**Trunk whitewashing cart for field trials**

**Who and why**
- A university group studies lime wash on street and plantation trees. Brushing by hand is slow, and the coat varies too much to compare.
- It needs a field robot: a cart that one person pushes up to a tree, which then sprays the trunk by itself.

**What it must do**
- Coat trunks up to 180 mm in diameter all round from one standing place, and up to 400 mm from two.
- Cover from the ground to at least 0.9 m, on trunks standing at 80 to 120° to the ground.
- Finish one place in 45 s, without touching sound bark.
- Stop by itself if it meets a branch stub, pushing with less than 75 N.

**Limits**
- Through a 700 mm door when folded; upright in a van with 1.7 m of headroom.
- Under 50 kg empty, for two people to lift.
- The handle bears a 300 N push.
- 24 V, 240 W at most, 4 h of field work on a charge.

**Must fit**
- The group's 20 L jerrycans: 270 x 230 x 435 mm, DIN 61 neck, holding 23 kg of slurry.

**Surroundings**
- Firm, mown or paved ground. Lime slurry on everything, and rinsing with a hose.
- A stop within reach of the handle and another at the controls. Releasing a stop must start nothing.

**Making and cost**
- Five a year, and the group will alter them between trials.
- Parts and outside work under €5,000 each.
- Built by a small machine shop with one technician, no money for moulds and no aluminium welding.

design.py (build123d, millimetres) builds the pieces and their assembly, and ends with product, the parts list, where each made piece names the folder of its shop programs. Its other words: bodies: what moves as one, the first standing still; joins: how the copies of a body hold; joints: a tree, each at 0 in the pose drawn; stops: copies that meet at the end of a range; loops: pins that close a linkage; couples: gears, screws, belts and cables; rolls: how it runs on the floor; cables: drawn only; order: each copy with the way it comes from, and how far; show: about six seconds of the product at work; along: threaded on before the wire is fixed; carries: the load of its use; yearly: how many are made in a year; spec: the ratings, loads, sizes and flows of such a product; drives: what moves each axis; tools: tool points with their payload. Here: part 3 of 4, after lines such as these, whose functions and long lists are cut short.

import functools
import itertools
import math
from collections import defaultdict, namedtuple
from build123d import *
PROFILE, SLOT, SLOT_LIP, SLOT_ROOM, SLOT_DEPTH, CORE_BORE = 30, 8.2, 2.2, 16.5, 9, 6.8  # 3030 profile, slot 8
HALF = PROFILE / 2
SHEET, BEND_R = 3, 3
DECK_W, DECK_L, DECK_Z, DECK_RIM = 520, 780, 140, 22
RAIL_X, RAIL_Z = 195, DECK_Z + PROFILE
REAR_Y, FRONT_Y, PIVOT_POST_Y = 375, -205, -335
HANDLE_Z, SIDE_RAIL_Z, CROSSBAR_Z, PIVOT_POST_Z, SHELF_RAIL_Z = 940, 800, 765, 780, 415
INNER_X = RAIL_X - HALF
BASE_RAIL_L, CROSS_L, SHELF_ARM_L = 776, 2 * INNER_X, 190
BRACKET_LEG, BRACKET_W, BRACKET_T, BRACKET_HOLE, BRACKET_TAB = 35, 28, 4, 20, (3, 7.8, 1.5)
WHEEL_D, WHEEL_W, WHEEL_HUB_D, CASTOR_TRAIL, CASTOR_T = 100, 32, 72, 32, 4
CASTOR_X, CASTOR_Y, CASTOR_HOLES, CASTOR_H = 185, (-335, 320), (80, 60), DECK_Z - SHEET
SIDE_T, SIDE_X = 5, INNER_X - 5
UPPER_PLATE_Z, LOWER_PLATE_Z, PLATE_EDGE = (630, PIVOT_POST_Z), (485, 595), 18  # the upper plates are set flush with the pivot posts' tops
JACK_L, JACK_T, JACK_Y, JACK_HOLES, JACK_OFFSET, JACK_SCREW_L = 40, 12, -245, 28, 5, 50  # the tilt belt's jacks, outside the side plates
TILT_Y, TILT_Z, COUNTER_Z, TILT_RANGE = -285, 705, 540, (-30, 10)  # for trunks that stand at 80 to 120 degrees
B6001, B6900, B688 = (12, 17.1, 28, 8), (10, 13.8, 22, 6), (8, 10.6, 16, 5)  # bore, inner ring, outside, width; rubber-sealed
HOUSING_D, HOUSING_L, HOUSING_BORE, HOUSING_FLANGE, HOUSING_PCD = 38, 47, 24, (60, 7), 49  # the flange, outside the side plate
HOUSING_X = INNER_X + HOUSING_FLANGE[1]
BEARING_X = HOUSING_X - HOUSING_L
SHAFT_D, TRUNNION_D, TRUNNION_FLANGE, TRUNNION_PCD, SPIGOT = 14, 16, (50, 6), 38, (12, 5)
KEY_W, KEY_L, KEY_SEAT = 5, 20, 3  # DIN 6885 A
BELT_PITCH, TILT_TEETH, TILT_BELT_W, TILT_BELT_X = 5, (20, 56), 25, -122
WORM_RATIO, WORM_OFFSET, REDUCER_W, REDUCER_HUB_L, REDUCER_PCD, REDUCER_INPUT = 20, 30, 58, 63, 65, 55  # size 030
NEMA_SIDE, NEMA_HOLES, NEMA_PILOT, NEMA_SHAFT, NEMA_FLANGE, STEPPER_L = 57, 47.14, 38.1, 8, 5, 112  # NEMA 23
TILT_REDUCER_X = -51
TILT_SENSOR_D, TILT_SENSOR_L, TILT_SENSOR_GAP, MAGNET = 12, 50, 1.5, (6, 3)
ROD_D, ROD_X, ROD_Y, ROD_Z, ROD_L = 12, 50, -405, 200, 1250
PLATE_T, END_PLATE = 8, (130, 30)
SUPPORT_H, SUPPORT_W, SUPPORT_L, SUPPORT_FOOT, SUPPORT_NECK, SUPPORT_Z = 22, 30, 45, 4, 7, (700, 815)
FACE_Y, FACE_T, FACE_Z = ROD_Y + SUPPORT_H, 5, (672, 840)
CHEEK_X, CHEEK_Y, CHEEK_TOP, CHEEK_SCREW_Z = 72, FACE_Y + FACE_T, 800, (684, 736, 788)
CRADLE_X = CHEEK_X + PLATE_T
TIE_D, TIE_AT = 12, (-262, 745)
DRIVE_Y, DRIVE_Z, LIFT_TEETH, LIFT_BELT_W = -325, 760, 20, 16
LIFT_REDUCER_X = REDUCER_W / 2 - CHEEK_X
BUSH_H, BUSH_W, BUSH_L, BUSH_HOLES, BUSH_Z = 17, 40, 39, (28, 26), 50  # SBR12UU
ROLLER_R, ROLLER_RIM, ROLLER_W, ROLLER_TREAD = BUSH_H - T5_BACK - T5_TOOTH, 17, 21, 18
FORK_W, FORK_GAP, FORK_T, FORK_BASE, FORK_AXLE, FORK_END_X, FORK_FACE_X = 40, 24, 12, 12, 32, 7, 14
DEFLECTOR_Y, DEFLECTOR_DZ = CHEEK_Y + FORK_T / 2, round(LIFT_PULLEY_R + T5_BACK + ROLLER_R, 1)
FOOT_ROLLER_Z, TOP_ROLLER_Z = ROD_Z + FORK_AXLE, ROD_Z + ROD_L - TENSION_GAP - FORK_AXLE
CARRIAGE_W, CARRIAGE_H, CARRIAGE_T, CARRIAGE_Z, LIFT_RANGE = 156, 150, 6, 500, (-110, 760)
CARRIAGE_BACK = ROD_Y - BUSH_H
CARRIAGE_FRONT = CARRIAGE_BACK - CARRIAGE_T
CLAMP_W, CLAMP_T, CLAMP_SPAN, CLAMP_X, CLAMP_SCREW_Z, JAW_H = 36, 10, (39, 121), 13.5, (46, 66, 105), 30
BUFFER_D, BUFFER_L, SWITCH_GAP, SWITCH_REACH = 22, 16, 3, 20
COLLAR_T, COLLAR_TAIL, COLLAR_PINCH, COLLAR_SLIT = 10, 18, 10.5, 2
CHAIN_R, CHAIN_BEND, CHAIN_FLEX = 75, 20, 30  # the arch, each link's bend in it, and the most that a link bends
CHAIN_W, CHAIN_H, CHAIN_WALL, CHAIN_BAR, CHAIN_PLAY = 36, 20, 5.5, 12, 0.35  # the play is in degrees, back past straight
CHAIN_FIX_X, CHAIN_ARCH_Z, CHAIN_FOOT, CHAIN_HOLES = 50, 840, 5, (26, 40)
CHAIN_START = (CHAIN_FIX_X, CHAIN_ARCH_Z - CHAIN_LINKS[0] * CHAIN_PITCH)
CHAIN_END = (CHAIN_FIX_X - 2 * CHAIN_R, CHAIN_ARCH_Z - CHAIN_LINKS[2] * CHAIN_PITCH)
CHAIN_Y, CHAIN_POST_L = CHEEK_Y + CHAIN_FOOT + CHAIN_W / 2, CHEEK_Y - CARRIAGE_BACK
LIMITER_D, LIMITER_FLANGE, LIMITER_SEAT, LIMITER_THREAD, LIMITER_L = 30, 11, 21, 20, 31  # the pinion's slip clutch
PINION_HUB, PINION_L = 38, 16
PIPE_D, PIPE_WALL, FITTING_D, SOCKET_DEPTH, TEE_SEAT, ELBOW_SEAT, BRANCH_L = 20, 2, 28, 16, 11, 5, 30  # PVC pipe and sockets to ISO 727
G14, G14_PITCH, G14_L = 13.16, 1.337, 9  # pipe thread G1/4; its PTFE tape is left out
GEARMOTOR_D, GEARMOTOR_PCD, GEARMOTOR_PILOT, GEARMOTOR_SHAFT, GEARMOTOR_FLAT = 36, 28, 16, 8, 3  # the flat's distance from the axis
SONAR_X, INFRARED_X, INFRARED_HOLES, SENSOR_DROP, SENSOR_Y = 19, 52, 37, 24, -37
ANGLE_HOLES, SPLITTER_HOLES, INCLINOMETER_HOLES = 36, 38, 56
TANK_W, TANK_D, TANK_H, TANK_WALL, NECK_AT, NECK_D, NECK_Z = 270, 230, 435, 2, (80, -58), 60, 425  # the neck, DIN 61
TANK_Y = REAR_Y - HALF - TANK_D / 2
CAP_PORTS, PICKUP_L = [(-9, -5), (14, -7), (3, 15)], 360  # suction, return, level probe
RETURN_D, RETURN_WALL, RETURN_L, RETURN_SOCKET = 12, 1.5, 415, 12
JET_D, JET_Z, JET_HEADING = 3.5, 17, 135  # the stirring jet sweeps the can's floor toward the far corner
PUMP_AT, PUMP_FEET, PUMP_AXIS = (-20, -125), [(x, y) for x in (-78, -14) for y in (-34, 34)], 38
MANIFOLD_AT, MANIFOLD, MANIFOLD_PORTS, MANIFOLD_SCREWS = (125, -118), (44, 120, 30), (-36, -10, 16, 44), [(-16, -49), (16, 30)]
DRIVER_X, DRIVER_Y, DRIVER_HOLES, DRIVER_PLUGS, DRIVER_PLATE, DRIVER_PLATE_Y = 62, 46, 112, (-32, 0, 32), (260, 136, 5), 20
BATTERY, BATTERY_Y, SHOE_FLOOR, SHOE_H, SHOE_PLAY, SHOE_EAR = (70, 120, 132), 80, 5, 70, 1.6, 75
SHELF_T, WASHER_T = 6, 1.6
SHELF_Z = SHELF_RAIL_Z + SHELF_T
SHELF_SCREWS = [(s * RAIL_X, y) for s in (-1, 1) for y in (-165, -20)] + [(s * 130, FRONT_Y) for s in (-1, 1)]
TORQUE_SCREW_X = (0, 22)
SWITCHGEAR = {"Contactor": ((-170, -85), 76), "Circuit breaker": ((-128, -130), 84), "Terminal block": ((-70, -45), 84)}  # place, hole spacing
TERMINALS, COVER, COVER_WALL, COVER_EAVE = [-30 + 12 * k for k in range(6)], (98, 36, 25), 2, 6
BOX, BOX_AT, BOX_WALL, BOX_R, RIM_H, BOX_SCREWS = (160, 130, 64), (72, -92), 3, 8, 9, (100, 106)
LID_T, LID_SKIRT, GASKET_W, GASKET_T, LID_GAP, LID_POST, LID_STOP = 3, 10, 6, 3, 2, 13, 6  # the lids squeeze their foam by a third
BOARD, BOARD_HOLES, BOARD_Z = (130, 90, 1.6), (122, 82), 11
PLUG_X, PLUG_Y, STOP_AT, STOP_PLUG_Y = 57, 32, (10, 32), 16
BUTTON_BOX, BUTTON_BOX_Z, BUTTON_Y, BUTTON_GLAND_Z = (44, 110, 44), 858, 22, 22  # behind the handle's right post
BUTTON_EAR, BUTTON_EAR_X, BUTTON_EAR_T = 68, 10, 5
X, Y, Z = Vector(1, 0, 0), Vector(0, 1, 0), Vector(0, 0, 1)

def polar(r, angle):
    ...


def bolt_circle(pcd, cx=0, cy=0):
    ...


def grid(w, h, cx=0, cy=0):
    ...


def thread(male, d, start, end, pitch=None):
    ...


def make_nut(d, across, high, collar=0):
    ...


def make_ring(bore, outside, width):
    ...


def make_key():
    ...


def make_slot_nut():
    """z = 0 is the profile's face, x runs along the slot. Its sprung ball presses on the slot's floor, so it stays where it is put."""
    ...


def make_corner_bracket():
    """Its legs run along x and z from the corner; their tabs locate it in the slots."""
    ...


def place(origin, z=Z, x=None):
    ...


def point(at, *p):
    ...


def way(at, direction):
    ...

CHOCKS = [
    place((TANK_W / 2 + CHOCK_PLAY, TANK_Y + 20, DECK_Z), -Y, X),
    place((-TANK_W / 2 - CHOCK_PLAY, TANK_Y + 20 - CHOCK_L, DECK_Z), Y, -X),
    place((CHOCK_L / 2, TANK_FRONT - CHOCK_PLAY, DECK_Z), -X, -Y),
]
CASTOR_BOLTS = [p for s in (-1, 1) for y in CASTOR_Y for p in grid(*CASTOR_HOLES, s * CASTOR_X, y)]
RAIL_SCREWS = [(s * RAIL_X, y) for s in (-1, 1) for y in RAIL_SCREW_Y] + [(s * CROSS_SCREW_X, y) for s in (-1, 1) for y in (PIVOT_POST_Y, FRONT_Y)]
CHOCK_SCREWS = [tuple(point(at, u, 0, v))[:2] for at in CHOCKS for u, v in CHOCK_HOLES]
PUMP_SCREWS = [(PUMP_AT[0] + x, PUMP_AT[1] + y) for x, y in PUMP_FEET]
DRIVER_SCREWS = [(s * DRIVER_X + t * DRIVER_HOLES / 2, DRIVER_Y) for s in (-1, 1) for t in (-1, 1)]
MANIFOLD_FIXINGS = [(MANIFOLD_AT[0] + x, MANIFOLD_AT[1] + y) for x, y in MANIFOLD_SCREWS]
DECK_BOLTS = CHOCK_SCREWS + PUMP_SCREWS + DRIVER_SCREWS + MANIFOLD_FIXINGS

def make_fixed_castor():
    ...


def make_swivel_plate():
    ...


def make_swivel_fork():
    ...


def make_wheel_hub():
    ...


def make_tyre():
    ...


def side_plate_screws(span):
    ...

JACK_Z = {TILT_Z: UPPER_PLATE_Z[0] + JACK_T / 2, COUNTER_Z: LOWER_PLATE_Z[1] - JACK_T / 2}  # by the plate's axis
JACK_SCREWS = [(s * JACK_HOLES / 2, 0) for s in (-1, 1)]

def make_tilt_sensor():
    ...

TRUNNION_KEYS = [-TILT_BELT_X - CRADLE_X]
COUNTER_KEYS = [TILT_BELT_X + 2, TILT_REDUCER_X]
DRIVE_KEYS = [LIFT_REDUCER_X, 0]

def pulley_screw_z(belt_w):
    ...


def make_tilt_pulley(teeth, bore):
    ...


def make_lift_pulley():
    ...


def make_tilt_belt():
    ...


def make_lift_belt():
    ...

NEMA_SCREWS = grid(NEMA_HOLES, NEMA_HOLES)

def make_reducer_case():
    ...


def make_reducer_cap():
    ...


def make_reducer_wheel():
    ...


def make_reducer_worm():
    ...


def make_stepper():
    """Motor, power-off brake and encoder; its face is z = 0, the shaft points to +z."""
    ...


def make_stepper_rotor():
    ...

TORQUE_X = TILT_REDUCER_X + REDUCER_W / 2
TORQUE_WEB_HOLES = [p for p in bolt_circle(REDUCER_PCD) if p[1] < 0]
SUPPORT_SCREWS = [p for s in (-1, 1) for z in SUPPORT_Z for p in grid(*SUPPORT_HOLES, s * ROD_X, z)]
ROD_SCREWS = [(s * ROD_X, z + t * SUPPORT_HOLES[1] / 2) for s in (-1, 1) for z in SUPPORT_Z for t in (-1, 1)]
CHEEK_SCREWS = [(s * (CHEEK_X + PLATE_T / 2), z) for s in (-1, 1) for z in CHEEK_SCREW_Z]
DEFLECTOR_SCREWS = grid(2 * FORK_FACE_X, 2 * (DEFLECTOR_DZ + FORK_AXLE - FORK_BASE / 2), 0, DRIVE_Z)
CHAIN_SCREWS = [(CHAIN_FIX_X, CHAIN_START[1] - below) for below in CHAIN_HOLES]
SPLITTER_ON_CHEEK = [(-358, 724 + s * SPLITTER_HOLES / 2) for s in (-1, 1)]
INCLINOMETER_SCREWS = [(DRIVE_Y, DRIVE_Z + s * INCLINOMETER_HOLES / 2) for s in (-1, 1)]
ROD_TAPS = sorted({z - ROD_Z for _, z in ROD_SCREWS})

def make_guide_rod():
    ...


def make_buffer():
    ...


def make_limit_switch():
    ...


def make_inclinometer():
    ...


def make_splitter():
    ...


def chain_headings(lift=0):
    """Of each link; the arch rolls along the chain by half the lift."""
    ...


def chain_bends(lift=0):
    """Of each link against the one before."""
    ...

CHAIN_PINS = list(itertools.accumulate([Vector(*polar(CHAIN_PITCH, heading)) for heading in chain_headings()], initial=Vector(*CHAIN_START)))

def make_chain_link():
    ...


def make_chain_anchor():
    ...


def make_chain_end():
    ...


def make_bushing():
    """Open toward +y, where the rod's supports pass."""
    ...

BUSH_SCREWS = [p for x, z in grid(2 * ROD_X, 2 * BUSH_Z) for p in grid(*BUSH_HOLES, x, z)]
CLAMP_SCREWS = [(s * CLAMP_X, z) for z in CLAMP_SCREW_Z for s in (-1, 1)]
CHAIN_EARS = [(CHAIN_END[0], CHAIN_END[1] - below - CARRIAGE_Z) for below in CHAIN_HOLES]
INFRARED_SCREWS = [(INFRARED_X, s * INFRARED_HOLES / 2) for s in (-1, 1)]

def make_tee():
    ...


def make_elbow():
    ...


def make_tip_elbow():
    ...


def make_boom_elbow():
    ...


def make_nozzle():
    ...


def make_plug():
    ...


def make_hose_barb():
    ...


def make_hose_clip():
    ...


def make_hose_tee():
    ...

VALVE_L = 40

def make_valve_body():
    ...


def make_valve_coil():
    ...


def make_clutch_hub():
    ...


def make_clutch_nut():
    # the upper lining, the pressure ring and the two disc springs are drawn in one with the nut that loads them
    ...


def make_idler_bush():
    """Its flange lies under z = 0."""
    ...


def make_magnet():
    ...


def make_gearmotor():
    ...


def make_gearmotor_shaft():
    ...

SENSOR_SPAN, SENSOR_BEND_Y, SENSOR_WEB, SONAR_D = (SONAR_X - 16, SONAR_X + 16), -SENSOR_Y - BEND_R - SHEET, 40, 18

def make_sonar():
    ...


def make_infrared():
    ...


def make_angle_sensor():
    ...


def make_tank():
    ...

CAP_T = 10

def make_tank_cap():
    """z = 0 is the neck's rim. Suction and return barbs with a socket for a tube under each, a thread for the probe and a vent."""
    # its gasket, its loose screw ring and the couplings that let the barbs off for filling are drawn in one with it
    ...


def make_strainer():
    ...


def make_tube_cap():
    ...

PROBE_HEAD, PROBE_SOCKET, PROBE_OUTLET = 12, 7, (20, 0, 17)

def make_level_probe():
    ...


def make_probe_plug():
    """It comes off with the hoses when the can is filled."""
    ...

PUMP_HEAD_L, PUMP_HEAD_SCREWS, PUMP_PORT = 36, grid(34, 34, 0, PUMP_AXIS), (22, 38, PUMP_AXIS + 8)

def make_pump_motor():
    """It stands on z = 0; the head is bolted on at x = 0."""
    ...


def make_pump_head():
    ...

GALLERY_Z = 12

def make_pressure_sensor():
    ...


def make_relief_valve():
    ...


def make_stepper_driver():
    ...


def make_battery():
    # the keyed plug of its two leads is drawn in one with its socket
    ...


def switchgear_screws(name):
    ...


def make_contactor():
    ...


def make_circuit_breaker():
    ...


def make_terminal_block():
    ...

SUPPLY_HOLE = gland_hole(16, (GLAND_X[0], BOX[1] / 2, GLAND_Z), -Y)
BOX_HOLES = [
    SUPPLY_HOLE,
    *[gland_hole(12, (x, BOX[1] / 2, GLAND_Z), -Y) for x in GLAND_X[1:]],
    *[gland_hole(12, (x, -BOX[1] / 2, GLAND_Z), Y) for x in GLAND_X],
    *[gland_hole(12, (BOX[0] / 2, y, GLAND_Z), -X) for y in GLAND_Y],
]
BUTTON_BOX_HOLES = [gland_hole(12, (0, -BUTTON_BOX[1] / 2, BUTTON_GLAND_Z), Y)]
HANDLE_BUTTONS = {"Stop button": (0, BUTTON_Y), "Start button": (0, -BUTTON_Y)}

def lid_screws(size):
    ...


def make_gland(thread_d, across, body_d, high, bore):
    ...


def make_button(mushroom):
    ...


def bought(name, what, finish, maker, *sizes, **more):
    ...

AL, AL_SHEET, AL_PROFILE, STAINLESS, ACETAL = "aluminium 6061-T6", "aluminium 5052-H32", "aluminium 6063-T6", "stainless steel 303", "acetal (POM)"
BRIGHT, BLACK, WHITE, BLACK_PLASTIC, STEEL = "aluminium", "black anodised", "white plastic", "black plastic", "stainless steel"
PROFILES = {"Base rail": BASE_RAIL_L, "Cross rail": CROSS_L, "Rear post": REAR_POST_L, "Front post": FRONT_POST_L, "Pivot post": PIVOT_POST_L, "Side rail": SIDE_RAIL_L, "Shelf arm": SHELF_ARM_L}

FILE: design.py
bought("Sensor nut", "ISO4035 M12x1", None, make_nut, TILT_SENSOR_D, 18, 6)
bought("Switch nut", "ISO4035 M8x1", None, make_nut, 8, 13, 4)
bought("Magnet", "MAGNET 6x3", None, make_magnet)  # magnetised across its diameter
bought("Gland", "GLAND M12", None, make_gland, 12, 15, 16.6, 22, 6.5)
bought("Supply gland", "GLAND M16", None, make_gland, 16, 19, 21.2, 25, 9)
bought("Supply gland nut", "gland lock nut M16 x 1.5", "grey plastic", make_nut, 16, 22, 4.5, material="PA6", grams=2, threads=[thread(False, 16, (0, 0, 0), (0, 0, 4.5), 1.5)])
bought("Gland nut", "gland lock nut M12 x 1.5", "grey plastic", make_nut, 12, 17, 4.5, material="PA6", grams=1, threads=[thread(False, 12, (0, 0, 0), (0, 0, 4.5), 1.5)])
bought("Wide washer", "washer ISO 7093 M6, stainless", STEEL, make_ring, 6.4, 18, WASHER_T, material="stainless steel 304", grams=3)
bought("Key", "parallel key DIN 6885 A 5x5x20", "steel", make_key, material="steel C45", grams=4)
bought("Slot nut", "slot nut M6 for slot 8, with sprung ball", "zinc steel", make_slot_nut, material="mild steel S235", grams=7, threads=[thread(False, 6, (0, 0, -0.7), (0, 0, -6.8))])
bought("Corner bracket", "die-cast corner bracket 3030 with slot tabs", BRIGHT, make_corner_bracket, material="aluminium A380", grams=24)
FIXED_CASTOR, SWIVEL_CASTOR = "fixed castor 100 x 32, polyurethane tread, 100 kg", "swivel castor 100 x 32 with wheel and swivel brake, polyurethane tread, 100 kg"
bought("Fixed castor", FIXED_CASTOR, "zinc steel", make_fixed_castor, material="steel DC01", grams=380)
bought("Swivel plate", SWIVEL_CASTOR, "zinc steel", make_swivel_plate, material="steel DC01", grams=240)
bought("Swivel fork", SWIVEL_CASTOR, "zinc steel", make_swivel_fork, material="steel DC01", grams=290)
for end, unit in (("Front", FIXED_CASTOR), ("Rear", SWIVEL_CASTOR)):
    bought(f"{end} hub", unit, "#a9cfe0 plastic", make_wheel_hub, material="PP", grams=90)
    bought(f"{end} tyre", unit, "#6b2c2a plastic", make_tyre, material="TPU", grams=130)
REDUCER, STEPPER = "worm reducer size 030, 20:1, 18 N m, NEMA 23 input", "closed-loop stepper motor NEMA 23, 1.2 N m, 24 V 3 A, IP65, with encoder and power-off brake"
bought("Reducer case", REDUCER, BRIGHT, make_reducer_case, material="aluminium A380", grams=800, threads=[
    *[thread(False, 6, (x, y, s * REDUCER_W / 2), (x, y, s * (REDUCER_W / 2 - 11))) for x, y in bolt_circle(REDUCER_PCD) for s in (-1, 1)],
    *[thread(False, 5, (REDUCER_INPUT, WORM_OFFSET + y, z), (REDUCER_INPUT - 8, WORM_OFFSET + y, z)) for y, z in NEMA_SCREWS]])
bought("Reducer cap", REDUCER, BLACK_PLASTIC, make_reducer_cap, material="steel DC01", grams=8)
bought("Reducer wheel", REDUCER, "bronze", make_reducer_wheel, material="phosphor bronze", grams=280)
bought("Reducer worm", REDUCER, "steel", make_reducer_worm, material="case-hardening steel 16MnCr5", grams=110)
bought("Stepper", STEPPER, "black paint", make_stepper, material="aluminium A380", grams=980)
bought("Stepper rotor", STEPPER, "steel", make_stepper_rotor, material="steel C45", grams=240)


def pulley_thread(bore, belt_w):
    return [thread(False, 4, (0, bore / 2 + 6, pulley_screw_z(belt_w)), (0, bore / 2, pulley_screw_z(belt_w)))]


bought("Small pulley", "timing pulley HTD 5M, 20 teeth, bore 14 with keyway", BRIGHT, make_tilt_pulley, TILT_TEETH[0], SHAFT_D, material=AL, grams=60, threads=pulley_thread(SHAFT_D, TILT_BELT_W))
bought("Large pulley", "timing pulley HTD 5M, 56 teeth, bore 16 with keyway", BRIGHT, make_tilt_pulley, TILT_TEETH[1], TRUNNION_D, material=AL, grams=300, threads=pulley_thread(TRUNNION_D, TILT_BELT_W))
bought("Lift pulley", "timing pulley T5, 20 teeth, bore 14 with keyway", BRIGHT, make_lift_pulley, material=AL, grams=45, threads=pulley_thread(SHAFT_D, LIFT_BELT_W))
bought("Tilt belt", "timing belt HTD 525-5M-25, polyurethane with steel cords", "black rubber", make_tilt_belt, material="TPU", grams=60)
bought("Lift belt", "timing belt T5 x 16, polyurethane with steel cords, 2.65 m", "#e4e6dc plastic", make_lift_belt, material="TPU", grams=95)
bought("Guide rod", f"linear shaft 12 h6 x {ROD_L}, hardened and chromed, tapped", "chrome", make_guide_rod, material="hardened shaft steel", grams=1103, threads=[
    thread(False, 6, (0, 0, 0), (0, 0, 15)), thread(False, 6, (0, 0, ROD_L), (0, 0, ROD_L - 15)), *[thread(False, 4, (0, ROD_D / 2, z), (0, ROD_D / 2 - 10, z)) for z in ROD_TAPS]])
bought("Bushing", "open linear ball bushing SBR12UU with wipers", BRIGHT, make_bushing, material=AL, grams=100, threads=[thread(False, 5, (x, -BUSH_H, z), (x, 12 - BUSH_H, z)) for x, z in grid(*BUSH_HOLES)])
bought("Buffer", "polyurethane buffer ring 12.5 x 22 x 16, 90 Shore A", "black rubber", make_buffer, material="TPU", grams=5)
bought("Limit switch", "inductive switch M8, 24 V, NPN, 6 mm on all metals", "chrome", make_limit_switch, material="brass C360", grams=15, threads=[thread(True, 8, (0, 0, 0), (0, 0, 36), 1)])
bought("Inclinometer", "inclinometer 24 V, 90 degrees, output 0 to 5 V, potted", BLACK_PLASTIC, make_inclinometer, material="ABS", grams=30)
bought("Tilt sensor", "absolute magnetic angle sensor M12, 24 V, output 0 to 5 V, potted", "chrome", make_tilt_sensor, material="brass C360", grams=25, threads=[thread(True, TILT_SENSOR_D, (0, 0, 0), (0, 0, TILT_SENSOR_L), 1)])
bought("Splitter", "potted sensor splitter, one supply of 24 V, a trunk socket and three M8 sockets with a signal each", BLACK_PLASTIC, make_splitter, material="PA6", grams=25)
CHAIN = "cable chain 16 x 25, R50, with two side brackets"
bought("Chain link", CHAIN, BLACK_PLASTIC, make_chain_link, material="PA6", grams=7)
bought("Chain anchor", CHAIN, BLACK_PLASTIC, make_chain_anchor, material="PA6", grams=9)
bought("Chain end", CHAIN, BLACK_PLASTIC, make_chain_end, material="PA6", grams=9)
GEARMOTOR = "DC gear motor 36 mm, planetary 1:369, 24 V 1 A, 12 rpm, 3 N m, IP65, with Hall encoder"
bought("Gearmotor", GEARMOTOR, "zinc steel", make_gearmotor, material="steel DC01", grams=290, threads=[thread(False, 3, (x, y, 0), (x, y, -7)) for x, y in bolt_circle(GEARMOTOR_PCD)])
bought("Gearmotor shaft", GEARMOTOR, "steel", make_gearmotor_shaft, material="steel C45", grams=22)
CLUTCH = "friction torque limiter 30, stainless, 2 to 10 N m, D-bore 8"  # set to slip at 4 N m, under the gear motor's peak of 5
bought("Clutch hub", CLUTCH, STEEL, make_clutch_hub, material="stainless steel 304", grams=100, threads=[
    thread(True, LIMITER_THREAD, (0, 0, LIMITER_L), (0, 0, PINION_L - 0.5), 1), thread(False, 4, (LIMITER_D / 2, 0, LIMITER_FLANGE / 2), (GEARMOTOR_FLAT, 0, LIMITER_FLANGE / 2))])
bought("Clutch nut", CLUTCH, STEEL, make_clutch_nut, material="stainless steel 304", grams=30, threads=[thread(False, LIMITER_THREAD, (0, 0, 0), (0, 0, 13), 1)])
bought("Idler bush", "flanged plain bush 8 x 10 x 10, dry-running polymer", "grey plastic", make_idler_bush, material="PA6-GF30", grams=1)
bought("Sonar", "ultrasonic rangefinder M18, 24 V, 30 to 500 mm", "chrome", make_sonar, material="brass C360", grams=35, threads=[thread(True, SONAR_D, (0, 0, 12), (0, 0, -28), 1)])
bought("Sonar nut", "sensor nut M18 x 1", "chrome", make_nut, SONAR_D, 24, 4, material="brass C360", grams=7, threads=[thread(False, SONAR_D, (0, 0, 0), (0, 0, 4), 1)])
bought("Infrared sensor", "infrared rangefinder IP65, potted, 5 V, 100 to 800 mm", BLACK_PLASTIC, make_infrared, material="ABS", grams=4)
bought("Angle sensor", "absolute magnetic angle sensor 24 V, output 0 to 5 V, potted", "grey plastic", make_angle_sensor, material="PA6", grams=10)
G14_MALE = [thread(True, G14, (0, 0, 0), (0, 0, -G14_L), G14_PITCH)]
G14_BRANCH = [thread(False, G14, (0, BRANCH_L, 0), (0, BRANCH_L - G14_L - 2, 0), G14_PITCH)]
bought("Tee", "PVC tee 20 x G1/4 x 20", WHITE, make_tee, material="PVC", grams=28, threads=G14_BRANCH)
bought("Elbow", "PVC elbow 20, 45 degrees", WHITE, make_elbow, material="PVC", grams=17)
bought("Tip elbow", "PVC elbow 20 x G1/4", WHITE, make_tip_elbow, material="PVC", grams=24, threads=G14_BRANCH)
bought("Boom elbow", "PVC elbow 25, 90 degrees", WHITE, make_boom_elbow, material="PVC", grams=32)
bought("Nozzle", "full cone nozzle G1/4, 120 degrees, 0.8 L/min at 3 bar", "light grey plastic", make_nozzle, material="PP", grams=3, threads=G14_MALE)
bought("Plug", "plug G1/4", WHITE, make_plug, material="PP", grams=2, threads=G14_MALE)
bought("Hose barb", "hose barb G1/4 x 10", WHITE, make_hose_barb, material="PA6", grams=4, threads=G14_MALE)
bought("Hose clip", "ear clip 14 for a 10 mm hose, stainless", STEEL, make_hose_clip, material="stainless steel 304", grams=2)
bought("Hose tee", "barbed tee 10 x G1/4 x 10", "#d8dad2 plastic", make_hose_tee, material="PA6", grams=8, threads=G14_MALE)
VALVE = "solenoid valve G1/4, 24 V 5 W, normally shut, EPDM seals"
bought("Valve body", VALVE, "#b9bbb0 plastic", make_valve_body, material="PA6", grams=40, threads=[thread(False, G14, (0, 0, s * VALVE_L / 2), (0, 0, s * (VALVE_L / 2 - G14_L - 2)), G14_PITCH) for s in (-1, 1)])
bought("Valve coil", VALVE, BLACK_PLASTIC, make_valve_coil, material="PA6", grams=60)
bought("Tank", "jerrycan 20 L, neck DIN 61", "#0a78f0 plastic", make_tank, material="HDPE", grams=1150, threads=[thread(True, NECK_D, (*NECK_AT, NECK_Z), (*NECK_AT, NECK_Z - 20), 6)])
bought("Tank cap", "vented suction cap DIN 61 with screw ring and two hose couplings", BLACK_PLASTIC, make_tank_cap, material="PVC", grams=75, threads=[thread(False, NECK_D, (0, 0, -18), (0, 0, 0), 6), thread(False, 10, (*CAP_PORTS[2], CAP_T), (*CAP_PORTS[2], 0), 1)])
bought("Strainer", "suction strainer 50 mesh for 20 mm pipe", WHITE, make_strainer, material="PVC", grams=20)
bought("Tube cap", "PVC cap 12", WHITE, make_tube_cap, material="PVC", grams=2)
bought("Level probe", "capacitive level probe 400 mm, 5 V, with M8 socket", STEEL, make_level_probe, material="stainless steel 304", grams=70, threads=[
    thread(True, 10, (0, 0, 0), (0, 0, -CAP_T), 1), thread(True, 8, (0, 0, PROBE_HEAD + PROBE_SOCKET), (0, 0, PROBE_HEAD), 1)])
bought("Probe plug", "angled plug M8, 3 poles, sealed", BLACK_PLASTIC, make_probe_plug, material="PA6", grams=5, threads=[thread(False, 8, (0, 0, 0), (0, 0, PROBE_SOCKET + 1), 1)])
PUMP = "diaphragm pump 24 V 100 W, IP65, 9 L/min open, 6.8 at 3 bar, 8 bar, EPDM valves"
bought("Pump motor", PUMP, "black paint", make_pump_motor, material="steel DC01", grams=500, threads=[thread(False, 4, (0, y, z), (-12, y, z)) for y, z in PUMP_HEAD_SCREWS])
bought("Pump head", PUMP, "#e09a1c plastic", make_pump_head, material="PP", grams=130)
bought("Pressure sensor", "pressure transmitter G1/4, 0 to 10 bar, 5 V", STEEL, make_pressure_sensor, material="stainless steel 304", grams=45, threads=G14_MALE)
# It is open whenever the pump runs: the nozzles take 4.8 L/min and 2 stir the can; with the nozzles shut it returns all, under 4.5 bar.
bought("Relief valve", "bypass relief valve G1/4, opens at 2.5 bar, EPDM seat", BLACK_PLASTIC, make_relief_valve, material="PP", grams=20, threads=G14_MALE)
bought("Stepper driver", "closed-loop stepper driver 24 V 5 A, potted, IP65, with a torque limit for each direction", "#d9dce2 paint", make_stepper_driver, material=AL_PROFILE, grams=280)
bought("Battery", "lithium-ion battery 24 V 20 Ah, sealed to IP65, with protection board, thermistor and two-pole socket and plug IP65, 15 A", "#0a8cf8 plastic", make_battery, material="PVC", grams=2200)
bought("Contactor", "sealed contactor IP67, 24 V DC coil 3 W, 25 A, with diode and terminal boots", BLACK_PLASTIC, make_contactor, material="PA6-GF30 V0", grams=190)
bought("Circuit breaker", "sealed circuit breaker and main switch IP67, 10 A, 48 V DC, with terminal boots", WHITE, make_circuit_breaker, material="PA6-GF30 V0", grams=95)
bought("Terminal block", "terminal block 6 ways, 25 A", BLACK_PLASTIC, make_terminal_block, material="PC V0", grams=55)
BUTTON_THREAD = [thread(True, 16, (0, 0, 0), (0, 0, -12), 1)]
bought("Stop button", "sealed latching emergency stop 16 mm, 24 V 3 A, opens", "red plastic", make_button, True, material="PC", grams=14, threads=BUTTON_THREAD)
bought("Start button", "sealed push button 16 mm, 24 V 1 A", "chrome", make_button, False, material="stainless steel 304", grams=14, threads=BUTTON_THREAD)
bought("Button nut", "panel nut M16 x 1", "chrome", make_nut, 16, 19, 3, material="brass C360", grams=3, threads=[thread(False, 16, (0, 0, 0), (0, 0, 3), 1)])

# ================================================================ where each copy stands, and how it goes in
PLACES, BODIES, JOINS, JOINTS = defaultdict(list), defaultdict(list, cart=[]), [], []
COMES_FROM = {}


def put(piece, at, body="cart", comes=None):
    PLACES[piece].append(at)
    copy = f"{piece}-{len(PLACES[piece])}"
    BODIES[body].append(copy)
    COMES_FROM[copy] = comes
    return copy


def screw(piece, seat, outward, body="cart"):
    """A screw or nut that bears at seat, with its head toward outward."""
    return put(piece, place(seat, outward), body, outward)


def rounded(v):
    return [round(c, 4) + 0.0 for c in v]


def step(copies, comes, travel=60):
    return [{"put": [copies] if isinstance(copies, str) else list(copies), "from": rounded(comes), "travel": travel}]


def first(*copies):
    return [{"put": list(copies)}]


def tighten(copies, travel=36):
    """One step for each direction that the screws come from."""
    ways = defaultdict(list)
    for copy in copies:
        ways[tuple(rounded(COMES_FROM[copy]))].append(copy)
    return [s for comes, some in ways.items() for s in step(some, comes, travel)]

def sidle(piece, seats, outward, body):
    """Screws beside a pipe on the middle plane, which come in from the side."""
    return [{"put": [screw(piece, seat, outward, body)], "path": [rounded(outward * 14), [math.copysign(80, Vector(seat).X), 0, 0]]} for seat in seats]


def group(name, steps, comes, travel=100):
    """Built aside, then put in as one."""
    return [{"group": name, "steps": steps}, *step("@" + name, comes, travel)]


def hinge(name, on, at, axis, **more):
    JOINTS.append({"name": name, "type": "hinge", "on": on, "moves": name, "at": rounded(at), "axis": rounded(axis), **more})


def bearing(number, at, inner_body, outer_body):
    return put(f"Inner ring {number}", at, inner_body), put(f"Outer ring {number}", at, outer_body)


# ---------------------------------------------------------------- frame
MEMBERS, BRACKETS, ERECTED = {}, [], set()  # copy: its axis, its length and the nuts in its slots; two members and the steps that join them


def member(piece, start, along):
    copy = put(piece, place(start, along, X if along != X else Y))
    MEMBERS[copy] = (along, PROFILES[piece], [])
    return copy


def slot_screw(profile, face, outward, grip, piece="Screw M6x12"):
    along, _, nuts = MEMBERS[profile]
    nuts.append(put("Slot nut", place(face, outward, along)))
    return screw(piece, Vector(face) + outward * grip, outward)


def on_plastic(seats, grip, piece, outward=Z):
    """Screws with wide washers that hold a plastic piece on members."""
    washers = [screw("Wide washer", Vector(face) + outward * grip, outward) for _, face in seats]
    return tighten(washers) + tighten([slot_screw(profile, face, outward, grip + WASHER_T, piece) for profile, face in seats])


def bracket(corner, a, along_a, b, along_b):
    """In the corner between two members."""
    corner = Vector(corner)
    copy = put("Corner bracket", place(corner, along_b, along_a))
    screws = [slot_screw(a, corner + along_a * BRACKET_HOLE, along_b, BRACKET_T), slot_screw(b, corner + along_b * BRACKET_HOLE, along_a, BRACKET_T)]
    BRACKETS.append(({a, b}, step(copy, (along_a + along_b).normalized(), 30) + tighten(screws)))


def fit_member(copy, comes):
    """Each member is bracketed at once to those that stand."""
    along, length, nuts = MEMBERS[copy]
    ERECTED.add(copy)
    steps = group(copy.lower().replace("-", " ") + " with nuts", first(copy) + step(nuts, along, length), comes, 60)
    return steps + [s for pair, joining in BRACKETS if copy in pair and pair <= ERECTED for s in joining]


def across(y, top):
    return member("Cross rail", (-INNER_X, y, top - HALF), X)


deck = put("Deck", Location((0, 0, CASTOR_H)))
SIDES = (-1, 1)
base = {s: member("Base rail", (s * RAIL_X, DECK_L / 2 - BASE_RAIL_L, DECK_Z + HALF), Y) for s in SIDES}
cross = {y: across(y, RAIL_Z) for y in (PIVOT_POST_Y, FRONT_Y, REAR_Y)}
rear_post = {s: member("Rear post", (s * RAIL_X, REAR_Y, RAIL_Z), Z) for s in SIDES}
front_post = {s: member("Front post", (s * RAIL_X, FRONT_Y, RAIL_Z), Z) for s in SIDES}
pivot_post = {s: member("Pivot post", (s * RAIL_X, PIVOT_POST_Y, RAIL_Z), Z) for s in SIDES}
side_rail = {s: member("Side rail", (s * RAIL_X, FRONT_Y - HALF, SIDE_RAIL_Z - HALF), Y) for s in SIDES}
shelf_arm = {s: member("Shelf arm", (s * RAIL_X, FRONT_Y + HALF, SHELF_RAIL_Z - HALF), Y) for s in SIDES}
handle, crossbar, shelf_rail = across(REAR_Y, HANDLE_Z), across(REAR_Y, CROSSBAR_Z), across(FRONT_Y, SHELF_RAIL_Z)
deck_screws = [slot_screw(base[1 if x > 0 else -1] if abs(x) == RAIL_X else cross[y], (x, y, DECK_Z), -Z, SHEET, "Button screw M6x10") for x, y in RAIL_SCREWS]
for s in SIDES:
    x, inner, inward = s * RAIL_X, s * INNER_X, -s * X
    bracket((x, REAR_Y - HALF, RAIL_Z), base[s], -Y, rear_post[s], Z)
    bracket((x, FRONT_Y + HALF, RAIL_Z), base[s], Y, front_post[s], Z)
    bracket((x, PIVOT_POST_Y - HALF, RAIL_Z), base[s], -Y, pivot_post[s], Z)
    bracket((inner, REAR_Y, RAIL_Z), cross[REAR_Y], inward, rear_post[s], Z)
    bracket((inner, PIVOT_POST_Y, RAIL_Z), cross[PIVOT_POST_Y], inward, pivot_post[s], Z)
    bracket((inner, REAR_Y, HANDLE_Z - PROFILE), handle, inward, rear_post[s], -Z)
    bracket((inner, REAR_Y, CROSSBAR_Z), crossbar, inward, rear_post[s], Z)
    bracket((inner, REAR_Y, CROSSBAR_Z - PROFILE), crossbar, inward, rear_post[s], -Z)
    bracket((x, REAR_Y - HALF, SIDE_RAIL_Z), side_rail[s], -Y, rear_post[s], Z)
    bracket((x, REAR_Y - HALF, SIDE_RAIL_Z - PROFILE), side_rail[s], -Y, rear_post[s], -Z)
    bracket((x, FRONT_Y + HALF, SIDE_RAIL_Z - PROFILE), side_rail[s], Y, front_post[s], -Z)
    bracket((inner, FRONT_Y, SHELF_RAIL_Z - PROFILE), shelf_rail, inward, front_post[s], -Z)
    bracket((x, FRONT_Y + HALF, SHELF_RAIL_Z - PROFILE), shelf_arm[s], Y, front_post[s], -Z)

castor_steps, WHEELS = [], []
for side, s in (("left", -1), ("right", 1)):
    for end, y, trail in (("Front", CASTOR_Y[0], -1), ("Rear", CASTOR_Y[1], 1)):
        at, wheel, carrier = place((s * CASTOR_X, y, CASTOR_H), Z, trail * X), f"{end.lower()} {side} wheel", "cart"
        if end == "Front":
            unit = [put("Fixed castor", at)]
        else:
            carrier = f"{side} swivel"
            hinge(carrier, "cart", at.position, Z)
            unit = [put("Swivel plate", at), put("Swivel fork", at, carrier)]
        axle = place((s * CASTOR_X, y + trail * CASTOR_TRAIL, WHEEL_D / 2), X)
        unit += [put(f"{end} hub", axle, wheel), put(f"{end} tyre", axle, wheel)]
        hinge(wheel, carrier, axle.position, X)
        WHEELS.append([wheel, unit[-1]])
        castor_steps += step(unit, -Z)
castor_steps += tighten([screw("Castor bolt", (x, y, CASTOR_H - CASTOR_T), -Z) for x, y in CASTOR_BOLTS], 22)
castor_steps += tighten([screw("Lock nut M8", (x, y, DECK_Z), Z) for x, y in CASTOR_BOLTS], 22)

side_plate_steps = []
for s in SIDES:
    for piece, span, z in (("Upper side plate", UPPER_PLATE_Z, TILT_Z), ("Lower side plate", LOWER_PLATE_Z, COUNTER_Z)):
        side_plate_steps += step(put(piece, place((min(s * SIDE_X, s * INNER_X), TILT_Y, z), X, Y)), -s * X)
        posts = {PIVOT_POST_Y: pivot_post[s], FRONT_Y: front_post[s]}
        side_plate_steps += tighten([slot_screw(posts[y], (s * INNER_X, y, h), -s * X, SIDE_T) for y, h in side_plate_screws(span)])
    # The jack screws push the lower plates down, by equal turns, until the tilt belt is taut; then the plates' screws are tightened.
    lower, upper = (place((s * INNER_X, JACK_Y, JACK_Z[z]), s * X, t * Y) for z, t in ((COUNTER_Z, -1), (TILT_Z, 1)))
    tip = Vector(s * (INNER_X + JACK_T / 2), JACK_Y + JACK_OFFSET, LOWER_PLATE_Z[1])
    side_plate_steps += step(put("Jack block", lower), s * X)
    jack_steps = first(put("Jack block", upper)) + tighten([screw("Jack screw", tip + Z * JACK_SCREW_L, Z)], 60)
    jack_steps += tighten([screw("Nut M6", (tip.X, tip.Y, UPPER_PLATE_Z[0]), -Z)], 45)
    side_plate_steps += group(f"{'left' if s < 0 else 'right'} jack", jack_steps, s * X)
    side_plate_steps += tighten([screw("Screw M5x20", point(at, x, y, JACK_T), s * X) for at in (lower, upper) for x, y in JACK_SCREWS])

# ---------------------------------------------------------------- liquid on the deck
deck_steps = step([put("Tank chock", at) for at in CHOCKS], Z)
deck_steps += tighten([screw("Screw M4x12", (x, y, DECK_Z + SHEET), Z) for x, y in CHOCK_SCREWS])
PUMP_PLACE = Location((*PUMP_AT, DECK_Z))
pump_steps = first(put("Pump motor", PUMP_PLACE), put("Pump head", PUMP_PLACE))  # it is bought with its head screwed on
deck_steps += group("pump", pump_steps + tighten([screw("Screw M4x45", point(PUMP_PLACE, PUMP_HEAD_L, y, z), X) for y, z in PUMP_HEAD_SCREWS], 75), Z)
deck_steps += tighten([screw("Screw M4x16", (x, y, DECK_Z + 7), Z) for x, y in PUMP_SCREWS])
MANIFOLD_PLACE = Location((*MANIFOLD_AT, DECK_Z))
PORTS = [point(MANIFOLD_PLACE, 0, y, MANIFOLD[2]) for y in MANIFOLD_PORTS]
fittings = [screw(piece, port, Z) for piece, port in zip(("Hose barb", "Pressure sensor", "Hose barb", "Relief valve"), PORTS)]
fittings.append(screw("Plug", point(MANIFOLD_PLACE, 0, -MANIFOLD[1] / 2, GALLERY_Z), -Y))
deck_steps += group("manifold", first(put("Manifold", MANIFOLD_PLACE)) + tighten(fittings), Z)
deck_steps += tighten([screw("Screw M4x40", (x, y, DECK_Z + MANIFOLD[2]), Z) for x, y in MANIFOLD_FIXINGS], 45)
DRIVER_Z = DECK_Z + DRIVER_PLATE[2]
deck_steps += step(put("Driver plate", Location((0, DRIVER_PLATE_Y, DECK_Z))), Z)
deck_steps += step([put("Stepper driver", Location((s * DRIVER_X, DRIVER_Y, DRIVER_Z))) for s in SIDES], Z)
deck_steps += tighten([screw("Screw M4x20", (x, y, DRIVER_Z + 4), Z) for x, y in DRIVER_SCREWS])
deck_steps += tighten([screw("Lock nut M4", (x, y, CASTOR_H), -Z) for x, y in DECK_BOLTS], 22)

CAP_PLACE = Location((NECK_AT[0], TANK_Y + NECK_AT[1], DECK_Z + NECK_Z))
tank, cap = put("Tank", Location((0, TANK_Y, DECK_Z))), put("Tank cap", CAP_PLACE)
pickup, strainer = (put(piece, CAP_PLACE * Location((*CAP_PORTS[0], -PICKUP_L))) for piece in ("Pickup tube", "Strainer"))
probe = screw("Level probe", point(CAP_PLACE, *CAP_PORTS[2], CAP_T), Z)
return_tube, tube_cap = (put(piece, CAP_PLACE * Location((*CAP_PORTS[1], -RETURN_L), JET_HEADING)) for piece in ("Return tube", "Tube cap"))
PROBE_PLUG_PLACE = CAP_PLACE * Location((*CAP_PORTS[2], CAP_T + PROBE_HEAD))
JOINS += [[tank, deck, "rests"], [pickup, cap, "glue"], [strainer, pickup, "glue"], [return_tube, cap, "glue"], [tube_cap, return_tube, "glue"]]
lance_steps = first(cap) + step([pickup, return_tube], -Z) + step([strainer, tube_cap], -Z) + step(probe, Z, 410)
tank_steps = step(tank, Z, 700) + group("suction lance", lance_steps, Z, 430) + step(put("Probe plug", PROBE_PLUG_PLACE), Z, 20)

# ---------------------------------------------------------------- electrics
shoe, battery = put("Battery shoe", Location((-RAIL_X, BATTERY_Y, RAIL_Z))), put("Battery", Location((-RAIL_X, BATTERY_Y, RAIL_Z + SHOE_FLOOR)))
battery_steps = step(shoe, Z) + on_plastic([(base[-1], (-RAIL_X, BATTERY_Y + s * SHOE_EAR, RAIL_Z)) for s in SIDES], SHOE_FLOOR, "Button screw M6x12")
JOINS.append([battery, shoe, "rests"])
shelf_steps = step(put("Shelf", Location((0, 0, SHELF_RAIL_Z))), Z)
shelf_steps += on_plastic([(shelf_rail if y == FRONT_Y else shelf_arm[1 if x > 0 else -1], (x, y, SHELF_RAIL_Z)) for x, y in SHELF_SCREWS], SHELF_T, "Button screw M6x16")
for name, (at, _) in SWITCHGEAR.items():
    shelf_steps += step(put(name, place((*at, SHELF_Z), Z, X if name == "Terminal block" else Y)), Z)
    piece, high = "Screw M3x10", 3
    if name == "Terminal block":
        shelf_steps += step(put("Terminal cover", Location((*at, SHELF_Z))), Z)
        piece, high = "Screw M3x30", COVER[2]
    shelf_steps += tighten([screw(piece, (x, y, SHELF_Z + high), Z) for x, y in switchgear_screws(name)])


def close_box(at, size, holes, gasket, lid, buttons):
    """Glands, gasket, and the lid with its buttons."""
    up, lid_at = way(at, Z), at * Location((0, 0, size[2] + LID_GAP))
    glands = [("Supply gland" if hole is SUPPLY_HOLE else "Gland", point(at, *hole.at), way(at, hole.along)) for hole in holes]
    steps = tighten([screw(piece, seat, -inward) for piece, seat, inward in glands], 14)
    steps += [{"put": [screw(f"{piece} nut", seat + inward * BOX_WALL, inward)], "path": [rounded(inward * 14), rounded(up * 50)]} for piece, seat, inward in glands]
    steps += step(put(gasket, at * Location((0, 0, size[2]))), up, 20)
    fitted = [screw(piece, point(lid_at, *spot, LID_T), up) for piece, spot in buttons.items()]
    fitted += [screw("Button nut", point(lid_at, *spot, 0), -up) for spot in buttons.values()]
    steps += group(lid.lower(), first(put(lid, lid_at)) + tighten(fitted), up, 40)
    return steps + tighten([screw("Tapping screw", point(lid_at, x, y, LID_T), up) for x, y in lid_screws(size)])


BOX_PLACE = Location((*BOX_AT, SHELF_Z))
shelf_steps += step(put("Control box", BOX_PLACE), Z) + tighten([screw("Screw M3x10", point(BOX_PLACE, x, y, LID_T), Z) for x, y in grid(*BOX_SCREWS)], 70)
shelf_steps += step(put("Controller board", BOX_PLACE * Location((0, 0, BOARD_Z))), Z, 70)
shelf_steps += tighten([screw("Tapping screw", point(BOX_PLACE, x, y, BOARD_Z + BOARD[2]), Z) for x, y in grid(*BOARD_HOLES)], 70)
shelf_steps += close_box(BOX_PLACE, BOX, BOX_HOLES, "Box gasket", "Box lid", {"Stop button": STOP_AT})
BUTTON_BOX_PLACE = place((RAIL_X + BUTTON_EAR_X, REAR_Y + HALF, BUTTON_BOX_Z), Y, -X)
button_steps = step(put("Button box", BUTTON_BOX_PLACE), Y)
button_steps += on_plastic([(rear_post[1], point(BUTTON_BOX_PLACE, BUTTON_EAR_X, s * BUTTON_EAR, 0)) for s in SIDES], BUTTON_EAR_T, "Button screw M6x12", Y)
button_steps += close_box(BUTTON_BOX_PLACE, BUTTON_BOX, BUTTON_BOX_HOLES, "Button gasket", "Button lid", HANDLE_BUTTONS)


# ---------------------------------------------------------------- the two worm drives
def worm_drive(name, at, carrier, output):
    """Reducer and motor; returns the steps that build them, and the copies that the drive names."""
    rotor_body, motor_at = f"{name} rotor", at * place((REDUCER_INPUT, WORM_OFFSET, 0), -X, Y)
    case, seal = put("Reducer case", at, carrier), put("Reducer cap", at, carrier)
    wheel, worm = put("Reducer wheel", at, output), put("Reducer worm", at, rotor_body)
    motor, rotor = put("Stepper", motor_at, carrier), put("Stepper rotor", motor_at, rotor_body)
    screws = [screw("Screw M5x12", point(motor_at, x, y, -NEMA_FLANGE), Y, carrier) for x, y in NEMA_SCREWS]
    hinge(rotor_body, carrier, motor_at.position, Y)
    couple = {"follows": rotor_body, "drive": output, "ratio": WORM_RATIO, "between": [worm, wheel], "unit": True}
    return first(case, seal, wheel, worm) + step([motor, rotor], Y, 30) + tighten(screws), [motor, rotor], couple


def key(at, d, z, body):
    return put("Key", at * Location((d / 2 - KEY_SEAT, 0, z)), body, way(at, X))


def pulley(piece, x, y, z, bore, belt_w, body):
    at = place((x, y, z), X, Y)
    return put(piece, at, body), screw("Set screw", point(at, 0, bore / 2 + 6, pulley_screw_z(belt_w)), Z, body)


def press_bearings(z, body, shafts):
    """On the bench, by their inner rings, onto the left and the right journal."""
    steps = []
    for s, shaft in zip(SIDES, shafts):
        inner, outer = bearing("6001", place((s * BEARING_X, TILT_Y, z), s * X), body, "cart")
        JOINS.append([inner, shaft, "press"])
        steps += step([inner, outer], s * X, 20)
    return steps


def housing(s, z, cap=None):
    """The steps that put a bearing housing through its side plate from outside; cap: the steps that put a cap under its screws."""
    at = place((s * HOUSING_X, TILT_Y, z), -s * X, Y)
    piece, grip = ("Screw M5x16", SHEET) if cap else ("Screw M5x12", 0)
    steps = step(put("Bearing housing", at), s * X, 80) + (cap or [])
    return steps + tighten([screw(piece, point(at, x, y, -grip), s * X) for x, y in bolt_circle(HOUSING_PCD)])


def into_right_bearing(name, steps):
    """Built aside, brought in from the front and slid into the right housing."""
    return [{"group": name, "steps": steps}, {"put": ["@" + name], "path": [[-B6001[3] - 1, 0, 0], [0, -300, 0]]}]


# The tilt sensor reads the mast against the cart, the inclinometer against plumb. The whole stroke is free at every tilt.
hinge("tilt", "cart", (0, TILT_Y, TILT_Z), X, range=list(TILT_RANGE), moves="mast")
COUNTER_PLACE = place((0, TILT_Y, COUNTER_Z), X, Y)
hinge("countershaft", "cart", COUNTER_PLACE.position, X)
countershaft = put("Countershaft", COUNTER_PLACE, "countershaft")
TILT_REDUCER_PLACE = place((TILT_REDUCER_X, TILT_Y, COUNTER_Z), -X, Y)
tilt_drive_steps, tilt_motor, tilt_worm_couple = worm_drive("tilt", TILT_REDUCER_PLACE, "cart", "countershaft")
tilt_drive_steps += step(put("Torque bracket", place((TORQUE_X, TILT_Y, COUNTER_Z), X, Y)), X)
tilt_drive_steps += tighten([screw("Button screw M6x12", (TORQUE_X + SHEET, TILT_Y + y, COUNTER_Z + z), X) for y, z in TORQUE_WEB_HOLES])
small_pulley, small_set_screw = pulley("Small pulley", TILT_BELT_X, TILT_Y, COUNTER_Z, SHAFT_D, TILT_BELT_W, "countershaft")
counter_steps = first(countershaft) + tighten([key(COUNTER_PLACE, SHAFT_D, z, "countershaft") for z in COUNTER_KEYS])
counter_steps += group("tilt reducer", tilt_drive_steps, X, 240) + step(small_pulley, -X) + tighten([small_set_screw])
counter_steps = housing(1, COUNTER_Z) + into_right_bearing("tilt drive", counter_steps + press_bearings(COUNTER_Z, "countershaft", [countershaft] * 2))
counter_steps += tighten([slot_screw(shelf_rail, (x, FRONT_Y, SHELF_RAIL_Z), Z, SHELF_T + SHEET, "Button screw M6x16") for x in TORQUE_SCREW_X])

# ---------------------------------------------------------------- cradle and mast
ROLLERS = {}


def roller(name, axle, toward):
    """A fork with its roller; toward: the way from the fork's base to the axle."""
    axle = Vector(axle)
    at = place(axle - toward * FORK_AXLE - X.cross(toward) * FORK_T / 2, X.cross(toward), X)
    fork, wheel = put("Roller fork", at, "mast"), put("Belt roller", place(axle, X), name)
    pin = put("Roller pin", place(axle - X * FORK_W / 2, X), "mast")
    sleeve, built = put("Roller spacer", place(axle, X), "mast"), first(wheel)
    for s in SIDES:
        inner, outer = bearing("688", place(axle + s * X * ROLLER_W / 2, -s * X), "mast", name)
        JOINS.append([outer, wheel, "press"])
        built += step([inner, outer], s * X, 15) + step(sleeve, X, 30) * (s < 0)
    JOINS.append([pin, fork, "press"])
    hinge(name, "mast", axle, X)
    ROLLERS[name] = wheel
    return first(fork) + group(name + " with bearings", built, toward, 30) + step(pin, X, 45)


mast_steps = first(put("Face plate", place((0, CHEEK_Y, 0), -Y, X), "mast"))
mast_steps += step([put("Rod support", place((s * ROD_X, FACE_Y, z), Z, -X), "mast") for s in SIDES for z in SUPPORT_Z], -Y)
mast_steps += tighten([screw("Screw M4x10", (x, FACE_Y - SUPPORT_FOOT, z), -Y, "mast") for x, z in SUPPORT_SCREWS])
for name, s in (("lower deflector", -1), ("upper deflector", 1)):
    mast_steps += group(name, roller(name, (0, DEFLECTOR_Y, DRIVE_Z + s * DEFLECTOR_DZ), -s * Z), Y)
mast_steps += tighten([screw("Screw M4x16", (x, FACE_Y, z), -Y, "mast") for x, z in DEFLECTOR_SCREWS])
rods = [put("Guide rod", Location((s * ROD_X, ROD_Y, ROD_Z)), "mast") for s in SIDES]
mast_steps += step(rods, -Y) + tighten([screw("Button screw M4x30", (x, CHEEK_Y, z), Y, "mast") for x, z in ROD_SCREWS])
mast_steps += step(put("Chain anchor", place((CHAIN_START[0], CHAIN_Y, CHAIN_START[1]), -Y, Z), "mast"), Y, 150)
mast_steps += tighten([screw("Screw M4x10", (x, CHEEK_Y + CHAIN_FOOT, z), Y, "mast") for x, z in CHAIN_SCREWS], 60)

DRIVE_PLACE = place((0, DRIVE_Y, DRIVE_Z), X, Y)
hinge("lift pulley", "mast", DRIVE_PLACE.position, X)
LIFT_REDUCER_PLACE = place((LIFT_REDUCER_X, DRIVE_Y, DRIVE_Z), X, Y)
lift_drive_steps, lift_motor, lift_worm_couple = worm_drive("lift", LIFT_REDUCER_PLACE, "mast", "lift pulley")
drive_shaft = put("Drive shaft", DRIVE_PLACE, "lift pulley")
lift_pulley, lift_set_screw = pulley("Lift pulley", 0, DRIVE_Y, DRIVE_Z, SHAFT_D, LIFT_BELT_W, "lift pulley")
lift_drive_steps += group("drive shaft", first(drive_shaft) + tighten([key(DRIVE_PLACE, SHAFT_D, z, "lift pulley") for z in DRIVE_KEYS]), -X)
lift_drive_steps += step(lift_pulley, X) + tighten([lift_set_screw])
trunnions = []
for side, s in (("left", -1), ("right", 1)):
    cheek_steps = first(put("Cheek", place((min(s * CHEEK_X, s * CRADLE_X), 0, 0), X, Y), "mast"))
    at = place((s * CRADLE_X, TILT_Y, TILT_Z), s * X, Y)
    trunnions.append(put("Trunnion", at, "mast"))
    cheek_steps += step(trunnions[-1], s * X) + tighten([screw("Screw M5x12", point(at, x, y, TRUNNION_FLANGE[1]), s * X, "mast") for x, y in bolt_circle(TRUNNION_PCD)])
    if s < 0:
        cheek_steps += group("lift reducer", lift_drive_steps, X)
        cheek_steps += tighten([screw("Button screw M6x16", (-CRADLE_X, y, z), -X, "mast") for y, z in bolt_circle(REDUCER_PCD, DRIVE_Y, DRIVE_Z)])
        tilt_key = key(at, TRUNNION_D, TRUNNION_KEYS[0], "mast")
    else:
        cheek_steps += step([put("Inclinometer", place((CRADLE_X, DRIVE_Y, DRIVE_Z), X, Z), "mast")], X)
        MAST_SPLITTER = place((CRADLE_X, SPLITTER_ON_CHEEK[0][0], SPLITTER_ON_CHEEK[0][1] + SPLITTER_HOLES / 2), X, Z)
        cheek_steps += step([put("Splitter", MAST_SPLITTER, "mast")], X)
        cheek_steps += tighten([screw("Screw M4x10", (CRADLE_X + 3, y, z), X, "mast") for y, z in INCLINOMETER_SCREWS + SPLITTER_ON_CHEEK])
    mast_steps += group(f"{side} cheek", cheek_steps, Y)
mast_steps += tighten([screw("Screw M4x12", (x, FACE_Y, z), -Y, "mast") for x, z in CHEEK_SCREWS])
mast_steps += step(put("Tie bar", place((-CHEEK_X, *TIE_AT), X), "mast"), Y, 150)
mast_steps += tighten([screw("Button screw M6x16", (s * CRADLE_X, *TIE_AT), s * X, "mast") for s in SIDES])
large_pulley, large_set_screw = pulley("Large pulley", TILT_BELT_X, TILT_Y, TILT_Z, TRUNNION_D, TILT_BELT_W, "mast")
mast_steps += tighten([tilt_key]) + step(large_pulley, -X) + tighten([large_set_screw]) + press_bearings(TILT_Z, "mast", trunnions)
TRUNNION_TIP = Vector(BEARING_X + B6001[3], TILT_Y, TILT_Z)
tilt_magnet = put("Magnet", place(TRUNNION_TIP, -X), "mast")
JOINS.append([tilt_magnet, trunnions[1], "glue"])
mast_steps += step(tilt_magnet, X, 20)
TILT_SENSOR_PLACE, SENSOR_CAP_PLACE = place(TRUNNION_TIP + X * TILT_SENSOR_GAP, X), place((HOUSING_X, TILT_Y, TILT_Z), X, Y)
sensor_steps = first(put("Sensor cap", SENSOR_CAP_PLACE)) + step(put("Tilt sensor", TILT_SENSOR_PLACE), X)
sensor_steps += tighten([screw("Sensor nut", point(SENSOR_CAP_PLACE, 0, 0, z), outward) for z, outward in ((0, -X), (SHEET, X))], 50)

# ---------------------------------------------------------------- carriage
JOINTS.append({"name": "lift", "type": "slide", "on": "mast", "moves": "carriage", "at": [0, ROD_Y, CARRIAGE_Z], "axis": [0, 0, 1], "range": list(LIFT_RANGE)})
CARRIAGE_PLACE = place((0, CARRIAGE_BACK, CARRIAGE_Z), -Y, X)
carriage_steps = first(put("Carriage plate", CARRIAGE_PLACE, "carriage"))
bushings = [put("Bushing", Location((x, ROD_Y, CARRIAGE_Z + z)), "carriage") for x, z in grid(2 * ROD_X, 2 * BUSH_Z)]
carriage_steps += step(bushings, Y) + tighten([screw("Button screw M5x16", point(CARRIAGE_PLACE, x, z, CARRIAGE_T), -Y, "carriage") for x, z in BUSH_SCREWS])
belt_clamp = put("Belt clamp", CARRIAGE_PLACE * Location((0, 0, -CLAMP_T)), "carriage")
carriage_steps += step(belt_clamp, Y) + tighten([screw("Screw M4x16", point(CARRIAGE_PLACE, x, z, CARRIAGE_T), -Y, "carriage") for x, z in CLAMP_SCREWS[:4]])
carriage_steps += step([put("Chain post", place(point(CARRIAGE_PLACE, x, z, 0), Y), "carriage") for x, z in CHAIN_EARS], Y)
carriage_steps += tighten([screw("Screw M4x12", point(CARRIAGE_PLACE, x, z, CARRIAGE_T), -Y, "carriage") for x, z in CHAIN_EARS])
carriage_steps += step(put("Chain end", place((CHAIN_END[0], CHAIN_Y, CHAIN_END[1]), -Y, -Z), "chain end"), Y)
carriage_steps += tighten([screw("Screw M4x12", point(CARRIAGE_PLACE, x, z, -CHAIN_POST_L - CHAIN_FOOT), Y, "carriage") for x, z in CHAIN_EARS])
INFRARED_PLACE = place((INFRARED_X, CARRIAGE_FRONT, CARRIAGE_Z), -Y, Z)
carriage_steps += step(put("Infrared sensor", INFRARED_PLACE, "carriage"), -Y)
carriage_steps += tighten([screw("Button screw M3x6", point(CARRIAGE_PLACE, x, z, CARRIAGE_T + 1.5), -Y, "carriage") for x, z in INFRARED_SCREWS])
mast_steps += group("carriage", carriage_steps, -Z, 400)

LIMITS, buffers = [], []
for s, travel in zip(SIDES, LIFT_RANGE):
    buffer_z = CARRIAGE_Z + travel + s * (BUSH_Z + BUSH_L / 2)
    at = place((ROD_X, ROD_Y, buffer_z + s * BUFFER_L), s * Z, -Y)
    buffers.append(put("Buffer", place((ROD_X, ROD_Y, buffer_z), s * Z), "mast"))
    collar = put("Limit collar", at, "mast")
    LIMITS.append(place((ROD_X, ROD_Y - SWITCH_REACH, CARRIAGE_Z + travel + s * (CARRIAGE_H / 2 + SWITCH_GAP)), s * Z))
    switch = put("Limit switch", LIMITS[-1], "mast")
    JOINS += [[buffers[-1], collar, "glue"], [collar, rods[1], "clamp"]]
    mast_steps += step(buffers[-1], s * Z, 130) + step(collar, s * Z, 130) + tighten([screw("Screw M5x20", point(at, -COLLAR_PINCH, ROD_D, COLLAR_T / 2), way(at, Y), "mast")], 24)
    mast_steps += step(switch, s * Z) + tighten([screw("Switch nut", point(at, SWITCH_REACH, 0, COLLAR_T), s * Z, "mast")])
for name, s, z, axle_z, piece in (("foot roller", -1, ROD_Z, FOOT_ROLLER_Z, "Screw M5x16"), ("top roller", 1, ROD_Z + ROD_L, TOP_ROLLER_Z, "Screw M5x25")):
    end_steps = first(put("End plate", place((0, ROD_Y, z), s * Z, X), "mast"))
    end_steps += tighten([screw(piece, (t * FORK_END_X, ROD_Y, z + s * PLATE_T), s * Z, "mast") for t in SIDES])
    if s > 0:  # the top pair tensions the belt, and nuts lock it
        end_steps += tighten([put("Nut M5", place((t * FORK_END_X, ROD_Y, z), -Z, Y), "mast", -Z) for t in SIDES])
    end_steps += group(name, roller(name, (0, ROD_Y, axle_z), -s * Z), -s * Z)
    mast_steps += group(name + " plate", end_steps, s * Z) + tighten([screw("Button screw M6x16", (t * ROD_X, ROD_Y, z + s * PLATE_T), s * Z, "mast") for t in SIDES])
lift_belt, tilt_belt = put("Lift belt", place((0, 0, 0), X, Y), "mast"), put("Tilt belt", place((TILT_BELT_X, TILT_Y, TILT_Z), X, Y))
mast_steps.append({"put": [lift_belt], "in_place": "threaded"})  # an open length, laid in with the clamp slackened; drawn endless
mast_steps += step(put("Belt jaw", CARRIAGE_PLACE * Location((0, CLAMP_SCREW_Z[2], 0)), "carriage"), -Y)
mast_steps += tighten([screw("Screw M4x12", point(CARRIAGE_PLACE, x, z, FACE_T), -Y, "carriage") for x, z in CLAMP_SCREWS[4:]])

# the cable chain, from its anchor on the mast to its end on the carriage; each link bends one way only
LINKS = []  # body, place
for k, (pin, heading, bend) in enumerate(zip(CHAIN_PINS, chain_headings(), chain_bends())):
    across_cart, up = polar(1, heading)
    at, body = place((pin.X, CHAIN_Y, pin.Y), -Y, (across_cart, 0, up)), f"chain {k + 1}"
    hinge(body, LINKS[-1][0] if LINKS else "mast", at.position, -Y, limp=True, range=[-bend - CHAIN_PLAY, CHAIN_FLEX - bend])
    mast_steps.append({"put": [put("Chain link", at, body)], "in_place": "opened"})  # bought linked up
    LINKS.append((body, at))
hinge("chain end", LINKS[-1][0], Vector(CHAIN_END[0], CHAIN_Y, CHAIN_END[1]), -Y, limp=True, range=[-CHAIN_PLAY, CHAIN_FLEX])
mast_steps = housing(1, TILT_Z, group("tilt sensor", sensor_steps, X, 50)) + into_right_bearing("mast", mast_steps)
